Subject: Vacuum contactor for our motor starter cabinets

We build starter cabinets for crushers and pumps on dusty sites, and we need a three-pole vacuum contactor to switch the motors. We expect to buy 5,000 a year. It is a mid-priced product: cost matters, but so does long service.

It must switch 132 kW motors at 400 V (265 A, duty AC-3), carry 330 A continuously and manage 750 starts an hour. The main circuit may give off no more than 45 W at 265 A. Cabinet air reaches 50 °C. IEC 60947-4-1 applies, with 8 kV impulse withstand. The supply can deliver 50 kA, behind our 500 A fuses.

Control is 110 V AC. It must still close at 85% of that, and open when control power goes. We also need two normally open and two normally closed signal contacts for 6 A. The closed ones must not report "off" while a main contact is welded.

It bolts to an upright panel with four M8 bolts at 120 mm across by 180 mm high. Supply cables arrive from above and motor cables leave below. Our one-hole M10 lugs need flat bar ends 25 x 6 mm at 48 mm pitch, with an 11 mm hole 12.5 mm from the end. Fitters tighten the lug bolts to 20 N·m and leave the bars to take the twist. The cabinet door protects against touch.

Please stay within 160 mm wide, 235 mm high, 225 mm deep and 7.5 kg. There is 200 mm of free space above.

Coils get burnt by wiring mistakes, so an electrician must be able to change that part with the contactor still on the panel and the power cables still on. Contact wear must be readable from the front without removing a cover.

## Design

**What the brief turns into**

- 330 A sets the copper. I aim for about 3 A/mm² in plain sections.
- 8 kV impulse asks for 8 mm of air between live parts.
- 20 N·m on a lug must end in the housing, not in a ceramic bottle.
- Loss of control power means opening, so springs open the poles and only coil current holds them closed.

**Fitting three poles and a magnet into 225 mm**

1. **Upright bottles, magnet behind, bell cranks between.** The alternative is a straight push along the depth. A pole with its stud is 119.5 mm long, and magnet and crossbar reach 108.5 mm from the panel. In line that is 228 mm before any cover. Upright bottles bring the depth to 204 mm and put the terminals at top and bottom.

2. **Poles at 42 mm pitch, lugs at 48 mm.** Poles at 48 mm would make the body about 157 mm wide, with a larger housing and crossbar. Instead, the outer bars' bolt holes sit 6 mm off centre, and the width is 145 mm.

**A 2 mm gap, held open by springs**

3. **Interrupter.** Tungsten-copper discs of 18 mm stand on 12 mm oxygen-free copper stems inside a copper cap on an alumina ring, with a copper shield to keep metal vapour off the ceramic. A 20 mm stainless bellows takes the 2 mm stroke, a tenth of its length with new contacts.

4. **Contact force.** Air on the bellows' mean diameter of 26.5 mm gives 551 mm² x 0.101 MPa = 56 N. The contact spring adds about 56 N when closed, so each pole has roughly 110 N, to be measured.

5. **Lever ratio 2.5 to 1 (arms 50 and 20 mm).** The crossbar moves 8 mm. The contacts meet after 2 x 2.5 = 5 mm. The other 3 mm leave 3 / 2.5 = 1.2 mm for wear, and let the crossbar gather speed before it strikes the levers on opening. The levers are glass-filled nylon, which also insulates pole from magnet.

6. **Return springs.** An open stem pushes with about 162 N (air 56, bellows 37, spring 69). Three of them load the crossbar with 3 x 162 / 2.5 = 194 N. Two return springs give 253 N, 30% more.

**A magnet that holds on little current**

7. **Full pulse, then a trickle.** At the start the magnet works only against 253 - 194 = 59 N. With 1,200 turns at 3.4 A across 16.4 mm of total air gap, the field is 0.31 T. On 3,080 mm² of pole face that pulls about 120 N. Left on, 3.4 A in 16 ohms would be 185 W, so the board drops to 0.39 A after 150 ms: 2.4 W.

8. **A gap that never closes.** The centre core is 0.4 mm short, so remanence cannot hold the armature. Holding 388 N of spring takes 0.56 T, or 180 ampere-turns across that gap. The coil gives 468. The armature lands on the yoke's outer legs, and rubber buffers behind the yoke take the blow.

**Copper joints that don't rely on plastic**

9. **Main path.** The outer bars' tails are 18.5 x 6 mm: 330 / 111 = 3.0 A/mm². Beside the M6 hole it rises locally to 330 / 72.6 = 4.5. The stems carry 2.9. Current-carrying joints clamp metal to metal over conical washers.

10. **Housing in BMC.** It stays stiff beside hot bars and creeps little under bolts. Slots and tail keys, about 38 mm apart, take the lug torque: 20,000 / 38 = 526 N, or 25 MPa on a slot's 21 mm² edge. A barrier, 4 mm thick at its root, stands between poles.

**A coil that lifts out past the cables**

11. **Upward, not forward.** Poles block the front and the yoke's legs the sides. Coil, core and board form one unit that slides up between panel and cables. It needs 140.5 mm of lift. A thumb frees the latch and two fingers lift it; only the two control wires need a screwdriver.

**Signals and wear that tell the truth**

12. **Signal contacts.** A slider on each side is pegged to the crossbar. The closed contact opens after 1.2 mm of travel; the open one closes at 6.8 mm. A welded pole stops the crossbar at 5 mm, 3.8 mm short of reclosing it. Bridges of 4.2 x 1.2 mm carry 6 A at 1.2 A/mm².

13. **Wear scale on the bottle.** A scale on the cover would add the play of cover and bolts to the reading. Here the scale is on a sleeve glued to the ceramic, and the pointer clips to the stem. The tick marks 0.9 mm of wear, with 0.3 mm left.

**Making it at 5,000 a year**

- Base, cover, levers, guides, coil and signal plastics: injection moulded, with draft, even walls and slides for vents.
- Housing and crossbar: moulded in BMC, the housing round its inserts.
- Bars, terminals, bridges: stamped. Bar holes too near an edge to punch are drilled.
- Magnet: stamped laminations, stacked, pole faces ground.
- Stems: cold-formed, braze faces turned. Cap and shield: deep drawn.
- Discs and ceramic ring: pressed and fired. Bellows: hydroformed.
- Bought: foil shunts, screws, washers, pins and inserts.

**Assembly**

1. Braze each interrupter in vacuum and test it.
2. Add sleeve, shunt, stud, spring, guide, lever and nuts; clip on the pointer.
3. Slide the bars into the housing and bolt in the poles.
4. Pin the armature to the crossbar, fit the stop pad and insert the drive.
5. Put buffers, guide pins, yoke and return springs into the base.
6. Screw the housing on and set each 2 mm gap at its nuts.
7. Fit cover, signal blocks and coil unit.

**Check against the brief**

- 265 A AC-3, 50 °C, IEC 60947-4-1: to be tested.
- 330 A: sections as above, 4.5 A/mm² at worst beside a bolt hole; heating to be tested.
- 45 W: estimated 36 W; to be tested.
- 750 starts an hour: coil current √(3.4² x 0.031 + 0.39²) = 0.71 A rms, about 8 W; heating and life to be tested.
- 8 kV: 11.6 mm between phases at the stem flanges, 9.3 mm from the nearest bolt head to the armature; impulse to be tested.
- 50 kA behind 500 A fuses: to be tested. The contacts may lift and weld at that level; whether inspection or exchange afterwards will do is still to be asked of the buyer; if not, contact force or fuses must change.
- Closing at 85%: the board enables at 77%; calculated, to be tested.
- Opening on loss of control power: met by the springs, 253 N against 194 N when fully open; timing to be tested.
- Signal contacts: two of each, met. Weld indication has 3.8 mm in hand with the crossbar square; its tilt when an outer pole welds is to be worked out, then tested with a welded pole. 6 A switching to be tested.
- Panel bolts and bar ends: met, 120 x 180 mm, and 25 x 6 mm at 48 mm pitch with 11 mm holes 12.5 mm from the end. The outer bars stand in front of the panel bolts, so these need a spanner from the side.
- 20 N·m: 25 MPa calculated; to be tested.
- Size: met, 145 x 212.5 x 204 mm within 160 x 235 x 225 mm.
- Mass: about 6.5 kg by estimate, against 7.5 kg; to be weighed.
- Coil change: met, 140.5 mm of the 200 mm used, which leaves 59.5 mm for the hand. The circuit must be isolated first.
- Wear reading: met, through three windows, while the contactor is closed. The bars are bare, so isolate the main circuit and close the contactor on its 110 V alone.
- Dusty sites: the main contacts are sealed, but vents and windows are open; magnet and signal contacts are to be tested in dust.
- Mid-priced: not costed; that must be done before release.

Exchanging a pole means taking the housing off. I accept that for a compact body, since coils fail more often.

design.py (build123d, millimetres) builds the pieces and their assembly, and ends with product, the parts list, where each made piece names the folder of its shop programs. Its other words: bodies: what moves as one, the first standing still; joins: how the copies of a body hold; joints: a tree, each at 0 in the pose drawn; after: joints that move first; stops: copies that meet at the end of a range; followers: pushed along until they touch; springs: their two ends; order: each copy with the way it comes from, and how far; show: about six seconds of the product at work; stands: false if it is held, hung or bolted down; mounted: what a wall, door or bench holds; in_place: wound, tied or threaded where it sits; yearly: how many are made in a year; spec: the ratings, loads, sizes and flows of such a product; tools: tool points with their payload; harnesses: wires and cables with their ends, holds and runs, cut to length; fills: oil, gas, sand, potting or vacuum in a vessel, not drawn. Part 1 of 2:

FILE: design.py
"""Three-pole vacuum contactor, 265 A: a magnet at the rear releases three upright interrupters through bell cranks."""
from math import asin, degrees

from build123d import *


# The panel is y = 0 and the front is -y; heights count from the middle of the base.
DRAFT, PLAY = 0.5, 0.2
FRONT, REAR, UP, DOWN, RIGHT, LEFT = (0, -1, 0), (0, 1, 0), (0, 0, 1), (0, 0, -1), (1, 0, 0), (-1, 0, 0)
CORNERS = [(-1, 1), (1, 1), (-1, -1), (1, -1)]
CUT = Mode.SUBTRACT

# Base
WIDTH, HEIGHT, PLATE_Y, FLOOR_Y, SEAM_Y = 145, 200, -11, -4, -72.5
BODY_Z, ROOM_X, ROOM_Z = 70.5, 68.9, 66.9
FIX_X, FIX_Z, FIX_D = 60, 90, 9  # M8 panel bolts
POCKET_X, POCKET_OUT, POCKET_Y, POCKET_LIP_X = 44.3, 47, -83.3, 30.5
VENT_Y, VENT_PITCH, VENT_W, VENT_X, VENT_Z = (-58, -37), 4.35, 2.4, 59, 32.2
KNOCKOUT_Y, KNOCKOUT, KNOCKOUT_DEPTH = -26.8, (46.5, 17.2), 3.4
LUG_X, LUG_Z, LUG_Y = 67.3, 54, -85
BASE_ROOM = (ROOM_X, (SEAM_Y, FLOOR_Y), ROOM_Z, REAR)
POCKET_MOUTH = [(POCKET_X, (FLOOR_Y, POCKET_Y + 1.3), (ROOM_Z - 1, HEIGHT / 2), DOWN),
                (POCKET_LIP_X, (POCKET_Y - 1, POCKET_Y + 3), (ROOM_Z - 1, HEIGHT / 2), DOWN)]

# Pole housing and cover
FLANGE_X, FLANGE_Z, FLANGE_Y, SILL_Z = 71.9, 69.9, -89, 73
CASE_X, CASE_Z, CELL_X, CELL_Z = 62.5, 65, 59, 61.5
PARTITION_Y, SEAT_Y, JOINT_Y, FACE_Y = -120.5, -125.5, -173, -204
DRIVE_ROOM, CELLS = (CELL_X, (SEAM_Y, PARTITION_Y), CELL_Z, FRONT), (CELL_X, (JOINT_Y, SEAT_Y), CELL_Z, REAR)
PAD_W, PAD_Y, PAD_Z = 33, -157, 66
RAIL_X, RAIL_Y, RAIL_Z, RAIL_GROOVE = (21, 27), (-140, -105), 73.7, ((20, 23.3), (-140, -111), (67.7, 70.7))
COVER_X, COVER_Z, COVER_WALL, FACE_R = 62, 64.3, 2.5, 820
BOSS_X, BOSS_Z, COVER_SCREW_Y, INSERT = 20, 55.6, -195.8, (6, 10)
WINDOW_PITCH, WINDOW = 40, (6.4, 10)
FLUTES, FLUTE_PITCH, FLUTE_Z = 30, 3.9, -3.3
LABEL, LABEL_Z = (20, 7), -44.7

# Terminal bars: bar end 25 with its first hole only, for one-hole M10 lugs
BAR_W, BAR_T, BAR_PITCH, BAR_END, BAR_TAIL, BAR_HOLE, BAR_EDGE = 25, 6, 48, 96.5, 22, 11, 12.5
BAR_TAP_Z, BAR_NOTCH_Z, BAR_NECK = 69, 72.3, 6
BAR_Y = SEAT_Y - BAR_T
BOLT_FAR, BOLT_NEAR, M6_HOLE = 52, 32, 6.4

# Interrupter, open
POLE_PITCH, AXIS_Y, GAP = 42, -172, 2
POLES = (-POLE_PITCH, 0, POLE_PITCH)
STEM_D, DISC_D, DISC_T, DISC_RIM, CONTACT_Z = 12, 18, 2.5, 0.6, 36
TANG_W, TANG_T, TANG_Z, COLLAR_D, COLLAR_T, SPIGOT_D, POST_D = 15, 10, 59, 22, 2, 14, 14
CAP_D, CAP_T, CAP_R, CAP_Z = 29, 1, 2.5, 42.5
RING_D, RING_BORE, RING_Z = 31, 23, (13.5, 27.5)
SHIELD_D, SHIELD_RIM, SHIELD_HOLE, SHIELD_T, SHIELD_H = 20, 26.8, 16, 0.5, 10
BELLOWS_D, BELLOWS_L, FLANGE_D, FLANGE_T, CONE_D, CONE_L, HEX, HEX_H = 30, 20, 30.4, 2.5, 18, 16, 17, 5
BELLOWS_Z = RING_Z[0] - BELLOWS_L
STEM_END = BELLOWS_Z - FLANGE_T - HEX_H
STEM_TAP, STEM_DRILL = 15, 18
POST_L = BAR_Y - AXIS_Y - TANG_T / 2
SLEEVE_D, SLEEVE_BORE, SLEEVE_Z, SADDLE_Z = 33.65, 31.25, (-8, 24), (15, 18.5)

# Wear scale behind each window
SCALE_X, SCALE_Y, SCALE_TOP, POINTER_Z, WEAR = 7, (-26.9, -25.4), 7, -WINDOW[1] / 2 - PLAY, 0.9

# Pole drive
SHUNT_W, SHUNT_T, SHUNT_R, SHUNT_END, CLAMP = 20, 6, 5, -38.5, (20, 15, 6)
SHUNT_Z = STEM_END - SHUNT_T
WASHER_T, CONICAL_T, NUT_H, THIN_NUT_H = 1.6, 1.5, 5.2, 3
GUIDE_Z, GUIDE_X, GUIDE_SLOT_X, FOOT_T, FOOT_Z, FOOT_INSERT_D = (-43.2, -39.7), 9.3, 5.2, 9, -60.5, 11
KEY_X, KEY_Z = BAR_W / 2 + PLAY, -35.4
SEAT_RIB_T, SEAT_RIB_Y, GUSSET_Y, GUSSET_H = 2.5, 7, -2, 3
FOOT_POCKET = (GUIDE_X - 3, (BAR_Y - AXIS_Y - 6, BAR_Y - AXIS_Y - 3), (-44, GUIDE_Z[1]), DOWN)
STUD_Z, STUD_D, STUD_L, STUD_THREADS = -0.5, 6, 60, (30, 13)
LONG_ARM, SHORT_ARM, NOSE_R, RIDGE, LEVER_X, CHEEK_X, TOE_Z = 50, 20, 4, (4.5, 2), 13.6, 10.4, 2.4
PIVOT_Y, PIVOT_Z, PIVOT_D = AXIS_Y + SHORT_ARM, -LONG_ARM, 4
LEVER_SLOTS = [(CHEEK_X + 0.5, 2 * SHORT_ARM, (TOE_Z, LONG_ARM + NOSE_R + 1), DOWN), (CHEEK_X + 0.1, (10.5 - SHORT_ARM, 10), (-7, TOE_Z), UP)]
STRIKE_Z = PIVOT_Z - RIDGE[1] - WASHER_T
CONTACT_SPRING = (18, 1.8, SHUNT_Z - WASHER_T - GUIDE_Z[1])  # outside, wire, fitted length

# Magnet and crossbar
STROKE, RELEASE_GAP, STACK, CORE_X, LEG_X = 8, 0.4, 44, 17, (38, 56)
YOKE_Y, LEG_MIDDLE = (-25.5, -7.5), sum(LEG_X) / 2
BUFFER_D, BUFFER_T, BUFFER_Y = 12, 6, -2.5  # squeezed by a sixth
STOP_PAD = (55, 36, 4)
ARMATURE_Y = SEAM_Y - STROKE
CROSSBAR_Y, RIB_Y = (ARMATURE_Y - 28, ARMATURE_Y - 23), PARTITION_Y + STOP_PAD[2]
CROSS_PIN_X, CROSS_PIN_Y, FINGER_Z = 27, -95, 3.5
PAD_SLOT = (2 * LEVER_X - 0.4, 2 * FINGER_Z - 0.4)  # stretched over the middle finger
ROD_X, ROD_Z, ROD_Y, ROD_D, SPRING_Y = 50, 33, -16, 8, (-78, -30)
RODS = ((ROD_X, ROD_Z), (-ROD_X, -ROD_Z))
ROD_SEAT = ROD_D - 0.05
CHANNEL = (CELL_X, (CROSSBAR_Y[1], ARMATURE_Y), STACK / 2 + 0.3, FRONT)
RETURN_SPRING = (13, 2, SPRING_Y[1] - SPRING_Y[0])

UNIT_X, UNIT_Y, UNIT_WALL, DECK_Z, CREST_X, CREST_Z = 43.6, (-79.3, -4.6), 2, 99, 30, 110
GRIP_X, GRIP_Y, GRIP_Z, GRIP_END = 17, (-65, -40), (88, 106.5), -27
DECK_VENT_X, DECK_VENT_PITCH, DECK_VENT_Y = 36, 3.7, (-55, -30)
PANEL_T, PANEL_Z, PANEL_ROOT, HOOD_Y, HOOD_Z, BARB = 1.5, (54, 109.5), 98, -68, 112.5, 1.3
COIL_SCREW_X, COIL_SCREW_Y, COIL_SCREW_Z = 23.5, -77.3, 105  # A1 and A2
WIRE_ENTRIES = [((x - 4, x + 4), (COIL_SCREW_Y - 3.4, COIL_SCREW_Y + 0.6), (PANEL_Z[1] - 1, HOOD_Z), DOWN) for x in (-COIL_SCREW_X, COIL_SCREW_X)]

# Inside the coil unit
BOBBIN_X, BOBBIN_Z, BOBBIN_Y, TONGUE_X, TONGUE_T, TUBE_T, BUILD = 37.5, 40.5, (-72, -69), 40.5, 4, 2, 15
COIL_X, COIL_Z = CORE_X + TUBE_T + BUILD, STACK / 2 + TUBE_T + BUILD
BOARD, BOARD_Y, BOARD_Z, BOARD_HOLE, BACK_Y = (74, 40, 1.6), -31, 65, (33, 16), -28
BOARD_SCREWS = [(i * BOARD_HOLE[0], BOARD_Z + k * BOARD_HOLE[1]) for i, k in CORNERS]
LEAD_X, LEAD_Y, LEAD_PITCH = -10, -45, 4.8
FINGER_ROOM = (GRIP_X, (UNIT_Y[0] + UNIT_WALL, UNIT_Y[1]), GRIP_Z, FRONT)
CASE_NOTCHES = [(GRIP_X, (GRIP_END, UNIT_Y[1]), (GRIP_Z[1] - 1, CREST_Z + 1), FRONT),  # behind the grip; for the back plate; for the leads
                (BOBBIN_X + 0.5, (BACK_Y - PLAY, UNIT_Y[1]), (BOBBIN_Z - 1, BOBBIN_Z + 3), FRONT),
                ((LEAD_X - 6, LEAD_X + 6), (LEAD_Y - 5, UNIT_Y[1]), (BOBBIN_Z - 1, BOBBIN_Z + 3), FRONT)]

# Auxiliary block; its x counts outward from the housing's side
AUX_W, AUX_WALL, AUX_FRONT, AUX_ROOF = 10, 1.2, 1.5, 25
AUX_Y, AUX_Z = (-153, -127, -112.3, -95.6, -83.3), (27.2, 33, 39.2, 32.3)  # the four tiers
TAB_Z, HOOK_Y, HOOK_CATCH, AUX_PEG = (32.7, 34.2), (-119.5, -113.5), CELL_X - CASE_X - 0.45, (-92, 22)
TAB_FACE = ((HOOK_CATCH, AUX_W), (AUX_Y[1] - 2, AUX_Y[2]), (TAB_Z[1], AUX_Z[2] + 2), LEFT)
NC_Y, NO_Y, NC_Z, NO_Z = -131, -99, 15, 28  # front faces and screws of the terminals

# Inside the auxiliary block
TERMINAL_W, TERMINAL_T, TERMINAL_IN, TERMINAL_OVER, TERMINAL_COLLAR = 8.4, 2, 3.8, 4.5, 1.2
TIP_D, TIP_T, TIP_Z, BRIDGE, PIP, WIPE = 3, 0.8, 6, (4.2, 16, 1.2), (2.4, 0.7), 1.2
NC_BRIDGE_Y = NC_Y + TERMINAL_T + 2 * TIP_T
NO_BRIDGE_Y = NO_Y - 2 * TIP_T - (STROKE - WIPE)
SLIDER_Y, SLIDER_Z, SLIDER_SEAT = (-150.5, -93.5), 3, -106
DRIVE_Y, DRIVE_W, DRIVE_T, DRIVE_ROOT = -110.5, 7, 4.2, (-118, -104)
DRIVE_SLOT = (DRIVE_ROOT[0] - 1.4, DRIVE_ROOT[1] + STROKE + 1.4)
AUX_SPRING, SLIDER_SPRING = (3.6, 0.3, 8), (3.8, 0.4, AUX_Y[-1] - AUX_WALL - SLIDER_SEAT)
WEB_Y = (NC_BRIDGE_Y + BRIDGE[2] + AUX_SPRING[2], NO_BRIDGE_Y - BRIDGE[2] - AUX_SPRING[2])
COIL_TAIL_Z = COIL_SCREW_Z - NC_Z + TERMINAL_IN  # the coil takes the same terminals as an NC contact


def feature(shape, both, mode):
    """Adds or cuts a shape, with its mirror images in the axes named by both."""
    shapes = [shape]
    for axis in both:
        shapes += [s.mirror(Plane.YZ if axis == "x" else Plane.XY) for s in shapes]
    add(shapes, mode=mode)


def block(x, y, z, way=None, mode=Mode.ADD, both=""):
    """A box over three spans (n stands for -n to n), drafted so that it narrows along way."""
    spans = [sorted(s) if isinstance(s, tuple) else (-s, s) for s in (x, y, z)]
    size, middle = Vector([b - a for a, b in spans]), Vector([(a + b) / 2 for a, b in spans])
    plane = Plane(middle, z_dir=way or UP)
    w, h, depth = (abs(size.dot(d)) for d in (plane.x_dir, plane.y_dir, plane.z_dir))
    with BuildPart(mode=Mode.PRIVATE) as box:
        with BuildSketch(Plane.XY.offset(-depth / 2)):
            Rectangle(w, h)
        extrude(amount=depth, taper=DRAFT if way else 0)
    feature(plane * box.part, both, mode)


def peg(at, d, length, way, mode=Mode.ADD, both="", draft=DRAFT):
    """A boss or hole that starts at a point."""
    with BuildPart(mode=Mode.PRIVATE) as pin:
        with BuildSketch():
            Circle(d / 2)
        extrude(amount=length, taper=draft)
    feature(Plane(at, z_dir=way) * pin.part, both, mode)


def hole(at, d, length, way, both=""):
    peg(at, d, length, way, CUT, both, draft=0)


def prism(plane, span, corners, mode=Mode.ADD, both=""):
    """A polygon on a main plane, extruded over a span of the third axis."""
    sign = sum(plane.z_dir)
    with BuildPart(mode=Mode.PRIVATE) as bar:
        with BuildSketch(plane.offset(sign * span[0])):
            Polygon(*corners, align=None)
        extrude(amount=span[1] - span[0], dir=plane.z_dir * sign)
    feature(bar.part, both, mode)


def about(middle, half):
    return (middle - half, middle + half)


def tube(d, bore, length):
    with BuildPart() as ring:
        with BuildSketch():
            Circle(d / 2)
            if bore:
                Circle(bore / 2, mode=CUT)
        extrude(amount=length)
    return ring.part


def make_base(reamed=True):
    with BuildPart() as base:
        block(WIDTH / 2, (0, PLATE_Y), HEIGHT / 2, FRONT)
        block(WIDTH / 2, (0, SEAM_Y), BODY_Z, FRONT)
        block(POCKET_OUT, (0, POCKET_Y), (ROOM_Z, HEIGHT / 2), FRONT)
        block(*BASE_ROOM, CUT)
        block((POCKET_X - 0.4, POCKET_OUT), (FLOOR_Y, -64), (43.5, ROOM_Z + 1), FRONT, both="x")  # pocket cheeks
        for cut in POCKET_MOUTH:
            block(*cut, CUT)
        for x, z in RODS:  # spring seats
            peg((x, FLOOR_Y, z), 16.4, FLOOR_Y - SPRING_Y[1], FRONT)
            peg((x, SPRING_Y[1], z), ROD_D - 1, ROD_Y - SPRING_Y[1] + 3, REAR, CUT)
            peg((x, 0, z), 9, -ROD_Y - 6, FRONT, CUT)
            if reamed:
                hole((x, ROD_Y, z), ROD_SEAT, 30, FRONT)
        for x in (12, 24):  # nest of the yoke and stop of the coil unit
            block(about(x, 1.5), (FLOOR_Y, -22), (STACK / 2 + PLAY, BOBBIN_Z + 1.5), FRONT, both="xz")
            block(about(x, 1.5), (FLOOR_Y, -30), (-BOBBIN_Z, -ROOM_Z - 1), FRONT, both="x")
            block(about(x, 1.5), (FLOOR_Y, YOKE_Y[0] + 1), (STACK / 2 + PLAY, 48), FRONT, both="x")
        prism(Plane.YZ, (-30, 30), [(FLOOR_Y - 1, 48), (YOKE_Y[0], 48), (YOKE_Y[0], 23)], CUT)  # ramps lead the coil past the yoke
        block((LEG_X[1] + PLAY, ROOM_X + 1), (FLOOR_Y, -22), about(15, 1.5), FRONT, both="xz")
        hole((LEG_MIDDLE, FLOOR_Y, 0), BUFFER_D, BUFFER_Y - FLOOR_Y, REAR, "x")
        block((LUG_X - 5.5, ROOM_X + 1), (FLOOR_Y, SEAM_Y), about(LUG_Z, 5.5), FRONT, both="xz")  # screw bosses
        peg((LUG_X, SEAM_Y, LUG_Z), 4, 23, REAR, CUT, "xz")
        peg((LUG_X, 0, LUG_Z), 5.4, 46, FRONT, CUT, "xz")
        cored, rim = (0, PLATE_Y + 4), HEIGHT / 2 - 2.5  # the plate is hollow behind
        block((POCKET_OUT, WIDTH / 2 - 2.5), cored, (BODY_Z, rim), FRONT, CUT, "xz")
        block((1.5, POCKET_X), cored, (-BODY_Z, -rim), FRONT, CUT, "x")
        peg((FIX_X, cored[1], FIX_Z), FIX_D + 6.4, -cored[1], REAR, both="xz")
        block(about(FIX_X, FIX_D / 2 + 3), cored, (-FIX_Z, -rim - 1), REAR, both="x")
        peg((FIX_X, PLATE_Y, FIX_Z), FIX_D + PLAY, -PLATE_Y, REAR, CUT, "xz")
        block(about(FIX_X, (FIX_D + PLAY) / 2), (PLATE_Y, 0), (-FIX_Z, -HEIGHT), REAR, CUT, "x")
        for k in range(-3, 4):  # side vents
            block((ROOM_X - 1, WIDTH / 2), VENT_Y, about(VENT_Z + k * VENT_PITCH, VENT_W / 2), LEFT, CUT, "xz")
        for k in (-1.5, -0.5, 0.5, 1.5):  # top vents
            block(about(VENT_X + k * VENT_PITCH, VENT_W / 2), VENT_Y, (ROOM_Z - 1, BODY_Z), DOWN, CUT, "xz")
        with BuildSketch(Plane.YZ.offset(WIDTH / 2)):  # knock-out with its screwdriver notch
            with Locations((KNOCKOUT_Y, 0)):
                Rectangle(*KNOCKOUT)
                Rectangle(KNOCKOUT[0] - 3.6, KNOCKOUT[1] - 3.6, mode=CUT)
        feature(extrude(amount=-KNOCKOUT_DEPTH, taper=DRAFT, mode=Mode.PRIVATE), "x", CUT)
        with BuildSketch(Plane.YZ.offset(WIDTH / 2)), Locations((KNOCKOUT_Y, 0)):
            Rectangle(8, 1, rotation=45)
        feature(extrude(amount=-2, mode=Mode.PRIVATE), "x", CUT)
    return base.part


def make_pole_housing():
    with BuildPart() as housing:
        block(RAIL_X, RAIL_Y, (CELL_Z + 1, RAIL_Z), UP)  # rails for terminal covers
        chamfer(housing.faces().sort_by(Axis.Z)[-1].edges().sort_by(SortBy.LENGTH)[2:], 1.2)
        block(*RAIL_GROOVE, REAR, CUT)
        feature(housing.part, "xz", Mode.ADD)
        block(CASE_X, (FLANGE_Y, JOINT_Y), CASE_Z, FRONT)
        block(FLANGE_X, (SEAM_Y, FLANGE_Y), FLANGE_Z, FRONT)
        block(POCKET_OUT - 0.5, (POCKET_Y - PLAY, FLANGE_Y), (CASE_Z, SILL_Z), UP)
        block(POCKET_OUT, (SEAM_Y, POCKET_Y - PLAY), (CELL_Z - 2, SILL_Z + 1), FRONT, CUT)
        block((CASE_X - 0.1, WIDTH), (FLANGE_Y, -80.5), 37, REAR, CUT, "x")
        block((CELL_X, CASE_X), (FLANGE_Y, AUX_Y[0] + 3), AUX_Z[0] - 1, both="x")  # flat seats for the auxiliaries
        block((ROOM_X - 3, ROOM_X - PLAY), (SEAM_Y, SEAM_Y + 2.5), (28, 48), REAR, both="xz")  # locating lips
        for x in POLES:
            block(about(x, PAD_W / 2), (JOINT_Y, PAD_Y), (CELL_Z + 1, PAD_Z), FRONT, both="z")
        block(*DRIVE_ROOM, CUT)  # drive room and pole cells
        block(*CELLS, CUT)
        block(about(POLE_PITCH / 2, 2), (SEAT_Y, JOINT_Y), CELL_Z + 1, FRONT, both="x")
        block(about(BOSS_X, 5.8), (SEAT_Y, JOINT_Y), (BOSS_Z - 6.5, CELL_Z + 1), FRONT, both="xz")
        hole((BOSS_X, JOINT_Y, BOSS_Z), *INSERT, REAR, "xz")
        for x in ((KEY_X, BAR_PITCH - KEY_X), (BAR_PITCH + BAR_NECK + PLAY, CELL_X + 1)):  # keys of the bars' tails
            block(x, (SEAT_Y, BAR_Y + 0.3), (BAR_TAIL, BAR_TAIL + 6), FRONT, both="xz")
        for x in ((KEY_X, POLE_PITCH - KEY_X), (POLE_PITCH + KEY_X, CELL_X + 1)):  # keys of the stem guides
            for z in ((KEY_Z, KEY_Z - 5), (FOOT_Z + 3, -CELL_Z - 1)):
                block(x, (SEAT_Y, BAR_Y - FOOT_T), z, FRONT, both="x")
        block(CELL_X + 1, (SEAT_Y, AXIS_Y + 6), SADDLE_Z, FRONT)  # saddles of the interrupters
        for x in POLES:
            hole((x, AXIS_Y, SADDLE_Z[0]), SLEEVE_D + 0.1, SADDLE_Z[1] - SADDLE_Z[0], UP)
            block(about(x, LEVER_X + 0.3), (PARTITION_Y, SEAT_Y), FINGER_Z + 0.3, FRONT, CUT)
            for z, d in ((BOLT_FAR, 15), (BOLT_NEAR, 6.6), (-BOLT_NEAR, 15), (-BOLT_FAR, 6.6)):
                peg((x, PARTITION_Y, z), d, PARTITION_Y - SEAT_Y, FRONT, CUT)
        for x in (BAR_W / 2 + PLAY, (BAR_PITCH - BAR_W / 2 - PLAY, BAR_PITCH + BAR_NECK + PLAY)):
            block(x, (SEAT_Y + 0.1, BAR_Y - PLAY), (CELL_Z - 1, CASE_Z), DOWN, CUT, "xz")
        peg((LUG_X, FLANGE_Y, LUG_Z), 9.6, LUG_Y - FLANGE_Y, REAR, CUT, "xz")
        block((LUG_X, WIDTH), (FLANGE_Y, LUG_Y), about(LUG_Z, 4.2), REAR, CUT, "xz")
        hole((LUG_X, SEAM_Y, LUG_Z), 5.2, SEAM_Y - LUG_Y, FRONT, "xz")
        wall = (CELL_X - 1, CASE_X)  # openings for the auxiliaries' hooks and pegs
        block(wall, (HOOK_Y[0] - PLAY, HOOK_Y[1] + PLAY), (TAB_Z[0] - 1.2, TAB_Z[1] + 0.25), LEFT, CUT, "xz")
        block(wall, DRIVE_SLOT, 3, LEFT, CUT, "x")
        hole((CASE_X, *AUX_PEG), 3.2, 5, LEFT, "xz")
    return housing.part


def make_front_cover():
    with BuildPart() as cover:
        block(COVER_X, (JOINT_Y, FACE_Y - 1), COVER_Z, FRONT)
        with Locations((0, FACE_Y + FACE_R, 0)):
            Cylinder(FACE_R, WIDTH, rotation=(0, 90, 0), mode=Mode.INTERSECT)
        offset(amount=-COVER_WALL, openings=cover.faces().sort_by(Axis.Y)[-1])
        inside = FACE_Y + COVER_WALL
        block(about(POLE_PITCH / 2, 1), (inside - 0.1, JOINT_Y), COVER_Z - 2, REAR, both="x")  # phase barriers
        peg((BOSS_X, inside, BOSS_Z), 14, COVER_SCREW_Y - inside + COVER_WALL, REAR, both="xz")
        peg((BOSS_X, inside, BOSS_Z), 9.8, JOINT_Y - inside, REAR, both="xz")
        peg((BOSS_X, FACE_Y, BOSS_Z), 10.2, COVER_SCREW_Y - FACE_Y, REAR, CUT, "xz")
        peg((BOSS_X, JOINT_Y, BOSS_Z), 5.8, JOINT_Y - COVER_SCREW_Y, FRONT, CUT, "xz")
        with BuildSketch(Plane.XZ.offset(-FACE_Y)):
            with GridLocations(WINDOW_PITCH, 1, 3, 1):
                Rectangle(*WINDOW)
        extrude(amount=-3, mode=CUT)
        with BuildSketch(Plane.YZ.offset(COVER_X)):
            with Locations((JOINT_Y, FLUTE_Z)), GridLocations(1, FLUTE_PITCH, 1, FLUTES):
                Rectangle(25.5, 1.5, align=(Align.MAX, Align.CENTER))
        feature(extrude(amount=-0.9, mode=Mode.PRIVATE), "x", CUT)
        label = Pos(0, FACE_Y + FACE_R, 0) * Rot(degrees(asin(-LABEL_Z / FACE_R)), 0, 0) * Pos(0, -FACE_R, 0) * Rot(90, 0, 0)
        with BuildSketch(label):  # two label fields, moulded in
            Rectangle(2 * LABEL[0] + 2.4, LABEL[1] + 0.6)
            with GridLocations(LABEL[0], 1, 2, 1):
                Rectangle(LABEL[0] - 0.4, LABEL[1] - 0.2, mode=CUT)
        extrude(amount=-0.6, mode=CUT)
        with BuildSketch(label):
            with GridLocations(2 * LABEL[0] + 1, 1, 2, 1):
                Rectangle(1, LABEL[1] - 1)
        extrude(amount=-1.5, mode=CUT)
    return cover.part


def bar_outline(outer):
    w = BAR_W / 2
    edge = [(BAR_NECK, BAR_TAIL), (BAR_NECK, CASE_Z), (w - 2, BAR_NOTCH_Z), (w, BAR_NOTCH_Z)] if outer else [(w, BAR_TAIL)]
    return [(-w, BAR_TAIL), *edge, (w, BAR_END), (-w, BAR_END)]


def bar_bolts(outer):
    return [(POLE_PITCH - BAR_PITCH if outer else 0, z) for z in (BOLT_NEAR, BOLT_FAR)]


def make_centre_bar(outer=False):
    with BuildPart() as bar:
        with BuildSketch():
            Polygon(*bar_outline(outer), align=None)
            with Locations((0, BAR_END - BAR_EDGE)):
                Circle(BAR_HOLE / 2, mode=CUT)
            with Locations((0, BAR_TAP_Z)):
                Circle(2, mode=CUT)  # M4 control tap
            with Locations(*bar_bolts(outer)):
                Circle(M6_HOLE / 2, mode=CUT)
        extrude(amount=BAR_T / 2, both=True)
    return bar.part


def make_outer_bar():
    return make_centre_bar(outer=True)


def make_fixed_stem():
    with BuildPart() as stem:
        peg((0, 0, CAP_Z), STEM_D, CAP_Z - CONTACT_Z - DISC_T, DOWN, draft=0)
        peg((0, 0, CAP_Z), SPIGOT_D, CAP_T, DOWN, draft=0)
        peg((0, 0, CAP_Z), COLLAR_D, COLLAR_T, UP, draft=0)
        block(TANG_W / 2, TANG_T / 2, (CAP_Z, TANG_Z))
        hole((0, -TANG_T / 2, BOLT_FAR), M6_HOLE, TANG_T, REAR)
    return stem.part


def make_moving_stem():
    top = CONTACT_Z - GAP - DISC_T
    with BuildPart() as stem:
        with BuildSketch(Plane.XZ):
            Polygon((0, BELLOWS_Z), (CONE_D / 2, BELLOWS_Z), (STEM_D / 2, BELLOWS_Z + CONE_L), (STEM_D / 2, top), (0, top), align=None)
        revolve()
        peg((0, 0, BELLOWS_Z), FLANGE_D, FLANGE_T, DOWN, draft=0)
        with BuildSketch(Plane.XY.offset(STEM_END)):
            RegularPolygon(HEX / 2, 6, major_radius=False)
        extrude(amount=HEX_H)
        hole((0, 0, STEM_END), 5, STEM_DRILL, UP)
        hole((0, 0, STEM_END), 6, STEM_TAP, UP)  # M6
    return stem.part


def make_contact_disc():
    with BuildPart() as disc:
        add(tube(DISC_D, 0, DISC_T + DISC_RIM))
        chamfer(disc.edges().sort_by(Axis.Z)[0], 0.5)
        hole((0, 0, DISC_T), STEM_D + PLAY, DISC_RIM, UP)  # centres it on the stem in the furnace
    return disc.part


def make_cap():
    with BuildPart() as cap:
        add(tube(CAP_D, 0, CAP_Z - RING_Z[1]))
        fillet(cap.edges().sort_by(Axis.Z)[0], CAP_R + CAP_T)
        offset(amount=-CAP_T, openings=cap.faces().sort_by(Axis.Z)[-1])
        hole((0, 0, 0), SPIGOT_D + 0.1, CAP_T, UP)
    return cap.part


def make_vapour_shield(rim=SHIELD_RIM, bore=SHIELD_HOLE):
    r, t, h = SHIELD_D / 2, SHIELD_T, SHIELD_H
    with BuildPart() as shield:
        with BuildSketch(Plane.XZ) as wall:
            Polygon((bore / 2, -h), (r, -h), (r, 0), (rim / 2, 0), (rim / 2, t), (r - t, t), (r - t, t - h), (bore / 2, t - h), align=None)
            for corner, radius in (((r, -h), 3 * t), ((r - t, t - h), 2 * t), ((r, 0), 3 * t), ((r - t, t), 4 * t)):
                fillet(wall.vertices().sort_by_distance(corner)[0], radius)
        revolve()
    return shield.part


def make_insulator_ring(stock=0):
    with BuildPart() as ring:
        with Locations((0, 0, -stock)):
            add(tube(RING_D + 2 * stock, RING_BORE, RING_Z[1] - RING_Z[0] + 2 * stock))
        chamfer(ring.edges().filter_by(GeomType.CIRCLE), 0.3 + stock)
    return ring.part


def make_bellows():
    return tube(BELLOWS_D, RING_BORE, BELLOWS_L)


def make_pole_post():
    return tube(POST_D, M6_HOLE, POST_L)


def make_shunt():
    back = BAR_Y - AXIS_Y
    with BuildPart() as shunt:
        with BuildSketch(Plane.YZ) as foils:
            Polygon((-SHUNT_W / 2, SHUNT_Z), (back - SHUNT_T, SHUNT_Z), (back - SHUNT_T, SHUNT_END), (back, SHUNT_END),
                    (back, STEM_END), (-SHUNT_W / 2, STEM_END), align=None)
            fillet(foils.vertices().sort_by_distance((back, STEM_END))[0], SHUNT_R + SHUNT_T)
            fillet(foils.vertices().sort_by_distance((back - SHUNT_T, SHUNT_Z))[0], SHUNT_R)
        extrude(amount=SHUNT_W / 2, both=True)
        hole((0, 0, STEM_END), M6_HOLE, SHUNT_T, DOWN)
        hole((0, back, -BOLT_NEAR), M6_HOLE, SHUNT_T, FRONT)
    return shunt.part


def make_shunt_clamp():
    with BuildPart() as clamp:
        Box(*CLAMP)
        Hole(3)  # M6
    return clamp.part


def make_guide_sleeve():
    """Glued on the ceramic, to a gauge from the closed stem. It guides the stem's flange and carries the wear scale."""
    low, top = SLEEVE_Z
    with BuildPart() as sleeve:
        peg((0, 0, top), SLEEVE_D, top - low, DOWN)
        block(SCALE_X, SCALE_Y, (low, SCALE_TOP), DOWN)
        block((3, 4.2), (SCALE_Y[1] - 0.5, 0), (low, SCALE_TOP), DOWN, both="x")
        peg((0, 0, top), SLEEVE_BORE, top - low, DOWN, CUT)
        limit = POINTER_Z + GAP + WEAR
        block(SCALE_X, about(SCALE_Y[0], 0.4), (limit, limit + 0.4), mode=CUT)  # tick at the wear limit
    return sleeve.part


def make_wear_indicator():
    """Clips on the hexagon once the shunt is tight. Its pointer rises into the window as the pole closes, and keys the stem to the scale."""
    face, top, side = SCALE_Y[0] - 1.8, STEM_END + HEX_H - 0.1, SCALE_X + 1.7
    with BuildPart() as pointer:
        peg((0, 0, STEM_END), 23, top - STEM_END, UP)
        block(5, (face + 1, 0), (STEM_END, STEM_END + 2.2), UP)
        block(side, (face, SCALE_Y[1] + 0.6), (STEM_END, POINTER_Z), UP)
        block(SCALE_X + PLAY, (face + 1.4, SCALE_Y[1] + 2), (STEM_END + 2.2, POINTER_Z), DOWN, CUT)
        with BuildSketch(Plane.XY.offset(STEM_END)):
            RegularPolygon(HEX / 2 + 0.1, 6, major_radius=False)
        extrude(amount=HEX_H, taper=DRAFT, mode=CUT)
        block(HEX, (1.2, HEX), (STEM_END, top), mode=CUT)
    return pointer.part


def make_stud():
    return tube(STUD_D, 0, STUD_L)  # M6 at both ends, plain where it runs in the guide


def make_stem_guide():
    back, nose, (low, top) = BAR_Y - AXIS_Y, SHORT_ARM - 6, GUIDE_Z
    wing = (back - FOOT_T, back - SHUNT_T)
    with BuildPart() as guide:
        block(GUIDE_X, (nose, back - 0.3), (FOOT_Z, top), DOWN)
        block(GUIDE_X, (-GUIDE_X, SHORT_ARM), GUIDE_Z, DOWN)
        # ribs and gussets keep the spring's seat square to the stud; the ribs also back the shunt's clamp
        block((GUIDE_X - SEAT_RIB_T, GUIDE_X), (SEAT_RIB_Y, wing[1] - CLAMP[2] - 0.1), (top, KEY_Z), UP, both="x")
        prism(Plane.YZ, (GUIDE_SLOT_X, GUIDE_X - PLAY), [(GUSSET_Y, low), (nose + 0.5, low), (nose + 0.5, low - GUSSET_H)], both="x")
        block(GUIDE_X - 1, (back - 1, back), (FOOT_Z + 1, top - 1))
        block((GUIDE_X - 1, KEY_X), wing, (FOOT_Z, top), RIGHT, both="x")  # wings between the housing's keys
        block((CLAMP[0] / 2 + PLAY, KEY_X), wing, (top - 0.5, KEY_Z), UP, both="x")  # keep the clamp until its bolt is in
        block((GUIDE_X - 3, GUIDE_X), (wing[1] + PLAY, back - 1), (top, SHUNT_END - PLAY), UP, both="x")
        peg((0, SHORT_ARM, PIVOT_Z), 9, CHEEK_X - PLAY, RIGHT, both="x", draft=0)
        block(GUIDE_SLOT_X, (nose - 1, wing[0] + 0.1), (FOOT_Z, GUIDE_Z[0]), UP, CUT)
        block(*FOOT_POCKET, CUT)
        peg((0, 0, top), 13.8, 7, UP)
        hole((0, 0, GUIDE_Z[0]), STUD_D + PLAY, 11, UP)
        hole((0, back, -BOLT_FAR), FOOT_INSERT_D, FOOT_T, FRONT)
        hole((0, SHORT_ARM, PIVOT_Z), PIVOT_D - 0.1, CHEEK_X, RIGHT, "x")
    return guide.part


def make_lever():
    with BuildPart() as lever:
        with BuildSketch(Plane.YZ):
            Polygon((-SHORT_ARM - 5.9, -1.2), (-SHORT_ARM + 6.4, -1.2), (-SHORT_ARM + 7.2, -6), (5, -6), (8, 0), (8, 12),
                    (3.5, LONG_ARM), (-3.5, LONG_ARM), (-15, 16), (-SHORT_ARM - 6, TOE_Z + 1), align=None)
            with Locations((0, LONG_ARM)):
                Circle(NOSE_R)
            with Locations((-SHORT_ARM, 0)):
                Ellipse(*RIDGE)
            Circle((PIVOT_D + PLAY) / 2, mode=CUT)
        extrude(amount=LEVER_X, both=True)
        for slot in LEVER_SLOTS:
            block(*slot, CUT)
        peg((0, -SHORT_ARM, TOE_Z), 7.4, 6, DOWN, CUT)
    return lever.part


def spring(outer, wire, length):
    return tube(outer, outer - 2 * wire, length)


def make_contact_spring():
    return spring(*CONTACT_SPRING)


def make_return_spring():
    return spring(*RETURN_SPRING)


def make_aux_spring():
    return spring(*AUX_SPRING)


def make_slider_spring():
    return spring(*SLIDER_SPRING)


def make_crossbar():
    front, back = CROSSBAR_Y
    end = CELL_X - 1
    with BuildPart() as crossbar:
        block(end, (front, CROSS_PIN_Y + 8), STACK / 2 + 4, REAR)
        block(*CHANNEL, CUT)
        block(end, (front, RIB_Y), 6.5, FRONT)
        block((end - 7, end), (front, PARTITION_Y + 1.5), 6.5, FRONT, both="x")
        block((POLE_PITCH - STOP_PAD[0] / 2, STOP_PAD[0] / 2), (front, RIB_Y), STOP_PAD[1] / 2, FRONT, both="x")  # strike over the phase barriers
        for x in POLES:
            block(about(x, LEVER_X), (RIB_Y, PIVOT_Y + NOSE_R), FINGER_Z, FRONT)
        for x, z in RODS:
            peg((x, front, z), 15.8, SPRING_Y[0] - front, REAR)
            block(about(x, 6), (front, CROSS_PIN_Y + 8), about(z * 0.8, 3), REAR)
            block(about(x * 1.03, 2), (front, RIB_Y), (0, z), FRONT)  # rib against creep under the spring
            peg((x, SPRING_Y[0], z), ROD_D + 0.6, SPRING_Y[0] - front - 2.5, FRONT, CUT)
            peg((x, SPRING_Y[0], z), ROD_D + 1.8, 1.5, FRONT, CUT, draft=30)
        hole((CROSS_PIN_X, CROSS_PIN_Y, -30), 6.1, 60, UP, "x")
        block((end - 6, end), about(DRIVE_Y, (DRIVE_W + PLAY) / 2), DRIVE_T / 2 + 0.4, LEFT, CUT, "x")  # flared sockets for the auxiliaries
        with BuildSketch(Plane.YZ.offset(end)), Locations((DRIVE_Y, 0)):
            Rectangle(DRIVE_W + 2, DRIVE_T + 2.6)
        feature(extrude(amount=-1.2, taper=45, mode=Mode.PRIVATE), "x", CUT)
    return crossbar.part


def make_armature():
    with BuildPart() as armature:
        block(LEG_X[1], (CROSSBAR_Y[1], ARMATURE_Y), STACK / 2)
        block((CORE_X, LEG_X[0]), about(ARMATURE_Y, 4), STACK, mode=CUT, both="x")
        hole((CROSS_PIN_X, CROSS_PIN_Y, -STACK / 2), 6, STACK, UP, "x")
    return armature.part


def make_yoke():
    with BuildPart() as yoke:
        block(LEG_X[1], (SEAM_Y, YOKE_Y[1]), STACK / 2)
        block(CELL_X + 6, (SEAM_Y, SEAM_Y + 8), STACK / 2)  # ears under the housing's flange
        block(LEG_X[0], (SEAM_Y, YOKE_Y[0]), STACK, mode=CUT)
        block(TONGUE_X + PLAY, (YOKE_Y[0] - TONGUE_T + 0.1, YOKE_Y[0]), STACK, mode=CUT)
    return yoke.part


def make_centre_core():
    """Ground shorter than the yoke's legs: it is never struck, and its gap keeps remanence from holding the armature."""
    with BuildPart() as core:
        block(CORE_X, (SEAM_Y + RELEASE_GAP, YOKE_Y[0]), STACK / 2)
        block(about(CORE_X, 1), about((SEAM_Y + YOKE_Y[0]) / 2, 2), STACK, mode=CUT, both="x")  # keys the bobbin
    return core.part


def make_stop_pad():
    with BuildPart() as pad:
        with BuildSketch():
            RectangleRounded(*STOP_PAD[:2], 2)
            Rectangle(*PAD_SLOT, mode=CUT)
        extrude(amount=STOP_PAD[2])
    return pad.part


def make_buffer():
    return tube(BUFFER_D, 0, BUFFER_T)


def spool():
    with BuildPart() as former:
        block((0, TONGUE_X), (YOKE_Y[0] - TONGUE_T, YOKE_Y[0]), BOBBIN_Z, RIGHT, both="x")
        block((0, BOBBIN_X), BOBBIN_Y, BOBBIN_Z, RIGHT, both="x")
        block((0, CORE_X + TUBE_T), (BOBBIN_Y[0] + 1, YOKE_Y[0] - 1), STACK / 2 + TUBE_T, RIGHT, both="x")
    return former.part


def make_bobbin():
    rear, tip, end = YOKE_Y[0], TONGUE_X + 0.5, -BOBBIN_Z - 0.5
    with BuildPart() as bobbin:
        add(spool())
        prism(Plane.XZ, (SEAM_Y, rear), [(tip, 4), (BOBBIN_X, -8), (BOBBIN_X, -26), (27, end), (tip, end)], CUT, "x")  # lead-ins
        prism(Plane.YZ, (BOBBIN_X, tip), [(rear - TONGUE_T, 10), (rear - TONGUE_T, -8), (rear - 1.3, -8)], CUT, "x")
        prism(Plane.YZ, (-tip, tip), [(rear, end + 12), (rear - 2.5, end), (rear, end)], CUT)
        block(BOBBIN_X, (BACK_Y, rear), (BOBBIN_Z - 0.4, BOARD_Z + BOARD[1] / 2))  # back plate, which carries the board
        for x, z in BOARD_SCREWS:
            peg((x, BACK_Y, z), 7, BACK_Y - BOARD_Y, FRONT)
            hole((x, rear, z), 3.2, rear - BOARD_Y, FRONT)
        add(make_centre_core(), mode=CUT)
    return bobbin.part


def make_winding():
    with BuildPart() as winding:
        with BuildSketch(Plane.XZ.offset(TONGUE_T - YOKE_Y[0] + 0.1)):
            RectangleRounded(2 * COIL_X, 2 * COIL_Z, BUILD)
        extrude(amount=YOKE_Y[0] - TONGUE_T - BOBBIN_Y[1] - 0.2)
        add(spool(), mode=CUT)
    return winding.part


def make_coil_board():
    with BuildPart() as board:
        Box(*BOARD, align=(Align.CENTER, Align.CENTER, Align.MIN))
        with GridLocations(2 * BOARD_HOLE[0], 2 * BOARD_HOLE[1], 2, 2):
            Hole(1.6)
    return board.part


def coil_case_body(wall=0):
    """The coil case's outside, or the room that a wall leaves in it; it is open to the rear."""
    side = [(UNIT_X - 3, BOBBIN_Z), (UNIT_X, BOBBIN_Z + 7), (UNIT_X, DECK_Z), (CREST_X + 0.6, DECK_Z), (CREST_X + 0.4, CREST_Z)]
    with BuildPart() as body:
        with BuildSketch(Plane.XZ.offset(-UNIT_Y[1])):
            Polygon(*side, *[(-x, z) for x, z in side[::-1]], align=None)
            if wall:
                offset(amount=-wall, kind=Kind.INTERSECTION)
        extrude(amount=UNIT_Y[1] - UNIT_Y[0] - wall, taper=DRAFT)
    return body.part


def make_coil_case():
    """Slides in the base's pocket and closes it. Two fingers hook under the bar in its top."""
    (front, rear), t = UNIT_Y, UNIT_WALL
    inside, board, seat, lip = front + t, BOARD_Y - BOARD[2], COIL_SCREW_Y + TERMINAL_T, POCKET_Y + 1.9
    with BuildPart() as case:
        add(coil_case_body())
        add(coil_case_body(t), mode=CUT)
        block(GRIP_X + t, (inside, rear), (GRIP_Z[0] - t, CREST_Z - 1), REAR)
        block((GRIP_X, CREST_X - 1), (inside, seat + t), (COIL_TAIL_Z - t, CREST_Z - 1), both="x")  # seats of the terminals
        for cut in (FINGER_ROOM, *CASE_NOTCHES):
            block(*cut, CUT)
        block(GRIP_X - 1, GRIP_Y, (GRIP_Z[1] - 1, CREST_Z), DOWN, CUT)
        block(about(COIL_SCREW_X, TERMINAL_W / 2 + 0.15), (front, seat), (COIL_TAIL_Z - 0.15, CREST_Z), REAR, CUT, "x")
        hole((COIL_SCREW_X, seat, COIL_SCREW_Z), 5.2, t, REAR, "x")
        hole((COIL_SCREW_X, seat, COIL_TAIL_Z + 3), 5.2, t, REAR, "x")
        for x, z in BOARD_SCREWS:
            peg((x, inside, z), 7.8, board - inside, REAR)
            block((x, x / abs(x) * (UNIT_X - 1.2)), (inside, board - 1), about(z, 0.9), REAR)
            peg((x, board, z), 2.4, 11, FRONT, CUT)
            peg((x, front, z), 4.8, board - front - 13, REAR, CUT)
        for k in (-1, 0, 1):
            block(about(DECK_VENT_X + k * DECK_VENT_PITCH, 0.9), DECK_VENT_Y, (DECK_Z - 3, DECK_Z), DOWN, CUT, "x")
        prism(Plane.YZ, (38, 40), [(front, BOBBIN_Z + 1), (lip, BOBBIN_Z + 7), (lip, DECK_Z - 1), (front, DECK_Z - 1)], both="x")  # runners
        block((CREST_X + 0.4, UNIT_X - 0.7), (lip, front), (DECK_Z - 2.7, DECK_Z - 0.7), both="x")
        prism(Plane.YZ, (-UNIT_X, UNIT_X), [(rear, BOBBIN_Z + 7), (rear - 4, BOBBIN_Z), (rear, BOBBIN_Z)], CUT)
    return case.part


def make_coil_front():
    """Welded to the case along its top, over the terminals. Below, it is the latch: a thumb presses its barb from under the housing's roof."""
    (low, top), back, case, catch = PANEL_Z, POCKET_Y + PANEL_T, UNIT_Y[0], CELL_Z - 0.3
    with BuildPart() as panel:
        side = [(CREST_X - 3, low), (CREST_X, catch), (CREST_X, top)]
        prism(Plane.XZ, (POCKET_Y, back), side + [(-x, z) for x, z in side[::-1]])
        prism(Plane.YZ, (-10, 10), [(POCKET_Y, low + 2), (POCKET_Y - BARB, catch - 1), (POCKET_Y - BARB, catch), (POCKET_Y, catch)])
        prism(Plane.YZ, (-CREST_X, CREST_X), [(POCKET_Y, low + 2), (POCKET_Y, low), (POCKET_Y + 0.7, low)], CUT)
        block(CREST_X, (back, case), (PANEL_ROOT, top))
        block(GRIP_X, (back, case), (PANEL_ROOT + 1.5, top - 1.5), mode=CUT)
        block(about(COIL_SCREW_X, TERMINAL_W / 2), (back, case), (PANEL_ROOT + 2, top), mode=CUT, both="x")
        block(about(COIL_SCREW_X, TERMINAL_W / 2), (case, COIL_SCREW_Y), (PANEL_ROOT, PANEL_ROOT + 2), both="x")  # hold the terminals
        block((GRIP_X, CREST_X), (back - 0.8, HOOD_Y), (top - 0.1, HOOD_Z), REAR, both="x")  # hoods keep fingers off the terminals
        block(about(COIL_SCREW_X, TERMINAL_W / 2 + 0.15), (case - 0.8, HOOD_Y), (top - 1, top + 0.3), FRONT, CUT, "x")
        for entry in WIRE_ENTRIES:
            block(*entry, CUT)
        hole((COIL_SCREW_X, POCKET_Y, COIL_SCREW_Z), 6.2, PANEL_T, REAR, "x")
    return panel.part


def aux_cheek(x):
    """The stepped side plate of an auxiliary block."""
    steps = [(y, z) for k, z in enumerate(AUX_Z) for y in AUX_Y[k:k + 2]]
    with BuildPart() as cheek:
        with BuildSketch(Plane.YZ.offset(x)) as outline:
            Polygon(*[(y, -z) for y, z in steps], *steps[::-1], align=None)
            fillet(outline.vertices(), 0.6)
        extrude(amount=AUX_WALL)
    return cheek.part


def terminal_slots(play):
    for y, z in ((NC_Y, NC_Z), (NO_Y, NO_Z)):
        block(about(AUX_W / 2, TERMINAL_W / 2), (y - play, y + TERMINAL_T + play), (TERMINAL_IN, z + TERMINAL_OVER), mode=CUT, both="z")


def make_aux_case():
    nose, second, third, fourth, tail = AUX_Y
    floor, t, catch, (low, high) = AUX_W - AUX_WALL, AUX_WALL, HOOK_CATCH, TAB_Z
    roof, chamber = AUX_ROOF, BRIDGE[1] / 2 + 0.3
    walls = [((nose, NC_Y - 6), (roof - t, roof)), ((NC_Y, second - 0.5), (NC_Z + 3, roof)),
             ((third, NO_Y - 7), (AUX_Z[1], AUX_Z[1] + 2.7)), ((NO_Y, fourth), (NO_Z + 3, AUX_Z[2] - 2.5)),
             ((fourth - 1, tail), (AUX_Z[3] - t, AUX_Z[3])), ((tail - t, tail), (-1, AUX_Z[3] - 0.6)),
             ((-116, -104), (22, 22 + t)), ((-136, -94), (chamber, chamber + 1.1)),  # barrier and contact chamber
             ((nose + 1, NC_Y - 1), (SLIDER_Z + PLAY, 4.4)), ((fourth - 1, tail - 0.5), (SLIDER_Z + PLAY, 4.4))]  # slider guides
    windows = [((-124, -118), (19, 25)), ((-93.5, -88.4), (26, 30.6)), ((-137, -116), 2), ((-115.2, -114.2), (10, 17)),
               ((-125, -120.5), (31.7, 32.6)), ((-118.5, -114), (31.7, 32.6))]
    with BuildPart() as case:
        add(aux_cheek(floor))
        for y, z in walls:
            block((t, floor), y, z, LEFT, both="z")
        block((0, floor), (nose, nose + AUX_FRONT), roof, LEFT)
        block((0.3, AUX_W), (second - 0.5, HOOK_Y[1]), (low, high + 0.4), LEFT, both="z")  # tabs, pinched to free the hooks
        block((catch - 2.5, 1), HOOK_Y, (low, high + 0.2), LEFT, both="z")  # hooks
        prism(Plane.XZ, (HOOK_Y[0] + PLAY, HOOK_Y[1] - PLAY), [(catch - 2.5, high), (catch - 0.5, high + 1), (catch, high + 1), (catch, high)], both="z")
        block(*TAB_FACE, CUT, "z")
        for y, z in windows:
            block((floor, AUX_W), y, z, mode=CUT, both="z")
        terminal_slots(play=0.05)
        hole((AUX_W / 2, nose, NC_Z), AUX_W - 2 * t - 0.1, AUX_FRONT, REAR, "z")
    return case.part


def make_aux_lid():
    with BuildPart() as lid:
        add(aux_cheek(0))
        block(AUX_W, about(AUX_Y[0], AUX_FRONT), AUX_ROOF, mode=CUT)
        block(AUX_W, (AUX_Y[1] - 1, AUX_Y[2]), (TAB_Z[0] - 1, AUX_Z[2]), mode=CUT, both="z")
        block(AUX_W, DRIVE_SLOT, DRIVE_T / 2 + PLAY, mode=CUT)
        terminal_slots(play=0.1)
        peg((0, *AUX_PEG), 3, 2, LEFT, both="z")
        peg((-2, *AUX_PEG), 2.9, 1.6, LEFT, both="z", draft=28)
    return lid.part


def make_aux_slider():
    """Each bridge has its own window and spring. Off the contactor, the slider's spring holds it at the case's nose."""
    half, (front, rear) = AUX_W / 2 - AUX_WALL - PLAY, about(DRIVE_Y, DRIVE_W / 2)
    with BuildPart() as slider:
        block(half, SLIDER_Y, (0, SLIDER_Z), UP, both="z")
        for y in ((SLIDER_Y[0] + 2, NC_BRIDGE_Y - WIPE - 3), (NC_BRIDGE_Y - WIPE, NO_BRIDGE_Y)):
            block(BRIDGE[0] / 2 + PLAY, y, (0, SLIDER_Z), DOWN, CUT, "z")
        block(half, WEB_Y, (0, BRIDGE[1] / 2 - 0.5), UP, both="z")  # barrier between the two circuits
        for y, way in zip(WEB_Y, (FRONT, REAR)):
            peg((0, y - 0.1 * way[1], 0), PIP[0], PIP[1] + 0.1, way)
        peg((0, SLIDER_Y[1], 0), SLIDER_SPRING[0] + 0.6, SLIDER_Y[1] - SLIDER_SEAT, FRONT, CUT)
        prism(Plane.XY, about(0, DRIVE_T / 2), [(0.5 - half, DRIVE_ROOT[0]), (-5, DRIVE_ROOT[0]), (-8.5, front), (-12.5, front), (-15, front + 2),
                                               (-15, rear - 2), (-12.5, rear), (-8.5, rear), (-5, DRIVE_ROOT[1]), (0.5 - half, DRIVE_ROOT[1])])
    return slider.part


def make_nc_terminal(screw=NC_Z):
    with BuildPart() as terminal:
        block(TERMINAL_W / 2, (TERMINAL_IN, screw + TERMINAL_OVER), (0, TERMINAL_T))
        peg((0, screw, 0), 3 + TERMINAL_T, TERMINAL_COLLAR, DOWN, draft=0)
        hole((0, screw, TERMINAL_T), 3, TERMINAL_T + TERMINAL_COLLAR, DOWN)  # M3
    return terminal.part


def make_no_terminal():
    return make_nc_terminal(NO_Z)


def make_contact_bridge():
    with BuildPart() as bridge:
        Box(*BRIDGE, align=(Align.CENTER, Align.CENTER, Align.MIN))
        peg((0, 0, BRIDGE[2]), *PIP, UP, draft=0)  # half-sheared seat of the spring
        hole((0, 0, 0), *PIP, UP)
    return bridge.part


def make_contact_tip():
    return tube(TIP_D, 0, TIP_T)


# Bought parts
def cap_screw(d, length, head, key):
    with BuildPart() as screw:
        add(tube(head, 0, d))
        chamfer(screw.edges().sort_by(Axis.Z)[-1], 0.5)
        peg((0, 0, 0), d, length, DOWN, draft=0)
        with BuildSketch(Plane.XY.offset(d)):
            RegularPolygon(key / 2, 6, major_radius=False)
        extrude(amount=-d / 2, mode=CUT)
    return screw.part


def pan_screw(d, length, head, high, lobes=4):
    with BuildPart() as screw:
        add(tube(head, 0, high))
        fillet(screw.edges().sort_by(Axis.Z)[-1], high / 2)
        peg((0, 0, 0), d, length, DOWN, draft=0)
        with BuildSketch(Plane.XY.offset(high)):
            for k in range(lobes // 2):
                Rectangle(d, d / 4, rotation=k * 360 / lobes)
        extrude(amount=-high / 2, mode=CUT)
    return screw.part


def hex_nut(d, flats, high):
    with BuildPart() as nut:
        with BuildSketch():
            RegularPolygon(flats / 2, 6, major_radius=False)
            Circle(d / 2, mode=CUT)
        extrude(amount=high)
    return nut.part


def lock_nut(d, flats, high, crown):
    with BuildPart() as nut:
        add([hex_nut(d, flats, high), tube(0.9 * flats, d, crown)])
    return nut.part


def point(x, y, z):
    return [x, y, z + HEIGHT / 2]


def at(x=0, y=0, z=0, way=UP):
    """A place in the product, with the piece's z along way."""
    return Location(Plane(point(x, y, z), x_dir=UP if way[0] else RIGHT, z_dir=way))


def poles(piece, z=0, y=AXIS_Y, way=UP, turn=0):
    return [at(x, y, z, way) * Rot(0, 0, turn) * piece for x in POLES]


SIDES = [at(CASE_X), at(-CASE_X) * Rot(0, 180, 0)]

def in_aux(piece, y, z=None, way=FRONT):
    """Copies on the middle plane of both auxiliary blocks: one on the axis, or a pair at z and -z."""
    spots = [Pos()] if z is None else [Rot(0, 0, a) * Pos(0, z) for a in (0, 180)]
    return [side * Location(Plane((AUX_W / 2, y, 0), RIGHT, way)) * spot * piece for side in SIDES for spot in spots]


if __name__ == "__main__":
    centre_bar, outer_bar, disc, tip, bridge = make_centre_bar(), make_outer_bar(), make_contact_disc(), make_contact_tip(), make_contact_bridge()
    aux_case, aux_lid, aux_slider = make_aux_case(), make_aux_lid(), make_aux_slider()
    bolt, nut, thin_nut, bar_nut = cap_screw(6, 25, 10, 5), hex_nut(6, 10, NUT_H), hex_nut(6, 10, THIN_NUT_H), lock_nut(6, 10, NUT_H, 7)
    washer, large_washer, conical = tube(12, 6.4, WASHER_T), tube(18, 6.4, WASHER_T), tube(14, 6.4, CONICAL_T)
    clamp_washer, clamp_screw = tube(7, 3.2, 0.5), pan_screw(3, 6, 5.6, 2.4)
    bar_y, tang_y, shunt_y = SEAT_Y - BAR_T / 2, AXIS_Y - TANG_T / 2, BAR_Y - SHUNT_T
    terminal, aux_spring = make_nc_terminal(), make_aux_spring()
    coil_clamps = [at(x, COIL_SCREW_Y, COIL_SCREW_Z, FRONT) for x in about(0, COIL_SCREW_X)]
    assembly = Compound(children=[
        at() * make_base(),  # Base-1
        at() * make_pole_housing(),  # Pole housing-1
        at() * make_front_cover(),  # Front cover-1
        *[at(i * LUG_X, LUG_Y, k * LUG_Z, FRONT) * pan_screw(4.8, 32, 9.1, 4, lobes=6) for i, k in CORNERS],  # Housing screw
        *[at(i * BOSS_X, COVER_SCREW_Y, k * BOSS_Z, FRONT) * cap_screw(5, 30, 8.5, 4) for i, k in CORNERS],  # Cover screw
        *[at(i * BOSS_X, JOINT_Y, k * BOSS_Z, FRONT) * tube(INSERT[0], 5, -INSERT[1]) for i, k in CORNERS],  # Insert
        *[at(0, bar_y, 0, way) * centre_bar for way in (FRONT, REAR)],  # Centre bar
        *[at(i * BAR_PITCH, bar_y) * Rot(90 * k, 90 - 90 * i, 0) * outer_bar for i, k in CORNERS],  # Outer bar
        *poles(make_fixed_stem()),  # Fixed stem
        *poles(make_moving_stem()),  # Moving stem
        *poles(disc, CONTACT_Z) + poles(disc, CONTACT_Z - GAP, way=DOWN),  # Contact disc
        *poles(make_cap(), CAP_Z, way=DOWN),  # Cap
        *poles(make_vapour_shield(), RING_Z[1]),  # Vapour shield
        *poles(make_insulator_ring(), RING_Z[0]),  # Insulator ring
        *poles(make_bellows(), BELLOWS_Z),  # Bellows
        *poles(make_pole_post(), BOLT_FAR, BAR_Y, FRONT),  # Pole post
        *poles(make_shunt()),  # Shunt
        *poles(make_shunt_clamp(), -BOLT_NEAR, shunt_y - CLAMP[2] / 2, FRONT),  # Shunt clamp
        *poles(make_guide_sleeve()),  # Guide sleeve
        *poles(make_wear_indicator()),  # Wear indicator
        *poles(make_stem_guide()),  # Stem guide
        *poles(tube(FOOT_INSERT_D, 6, FOOT_T), -BOLT_FAR, BAR_Y, FRONT),  # Foot insert
        *poles(make_lever(), PIVOT_Z, PIVOT_Y),  # Lever
        *[at(x - 13, PIVOT_Y, PIVOT_Z, RIGHT) * tube(PIVOT_D, 0, 26) for x in POLES],  # Pivot pin
        *poles(make_contact_spring(), GUIDE_Z[1]),  # Contact spring
        *poles(make_stud(), STUD_Z, way=DOWN),  # Stud
        *poles(large_washer, SHUNT_Z, way=DOWN),  # Shunt washer
        *poles(nut, SHUNT_Z - WASHER_T - CONICAL_T, way=DOWN),  # Stud nut
        *poles(washer, STRIKE_Z),  # Strike washer
        *poles(thin_nut, STRIKE_Z, way=DOWN) + poles(thin_nut, STRIKE_Z - THIN_NUT_H, way=DOWN),  # Setting nut
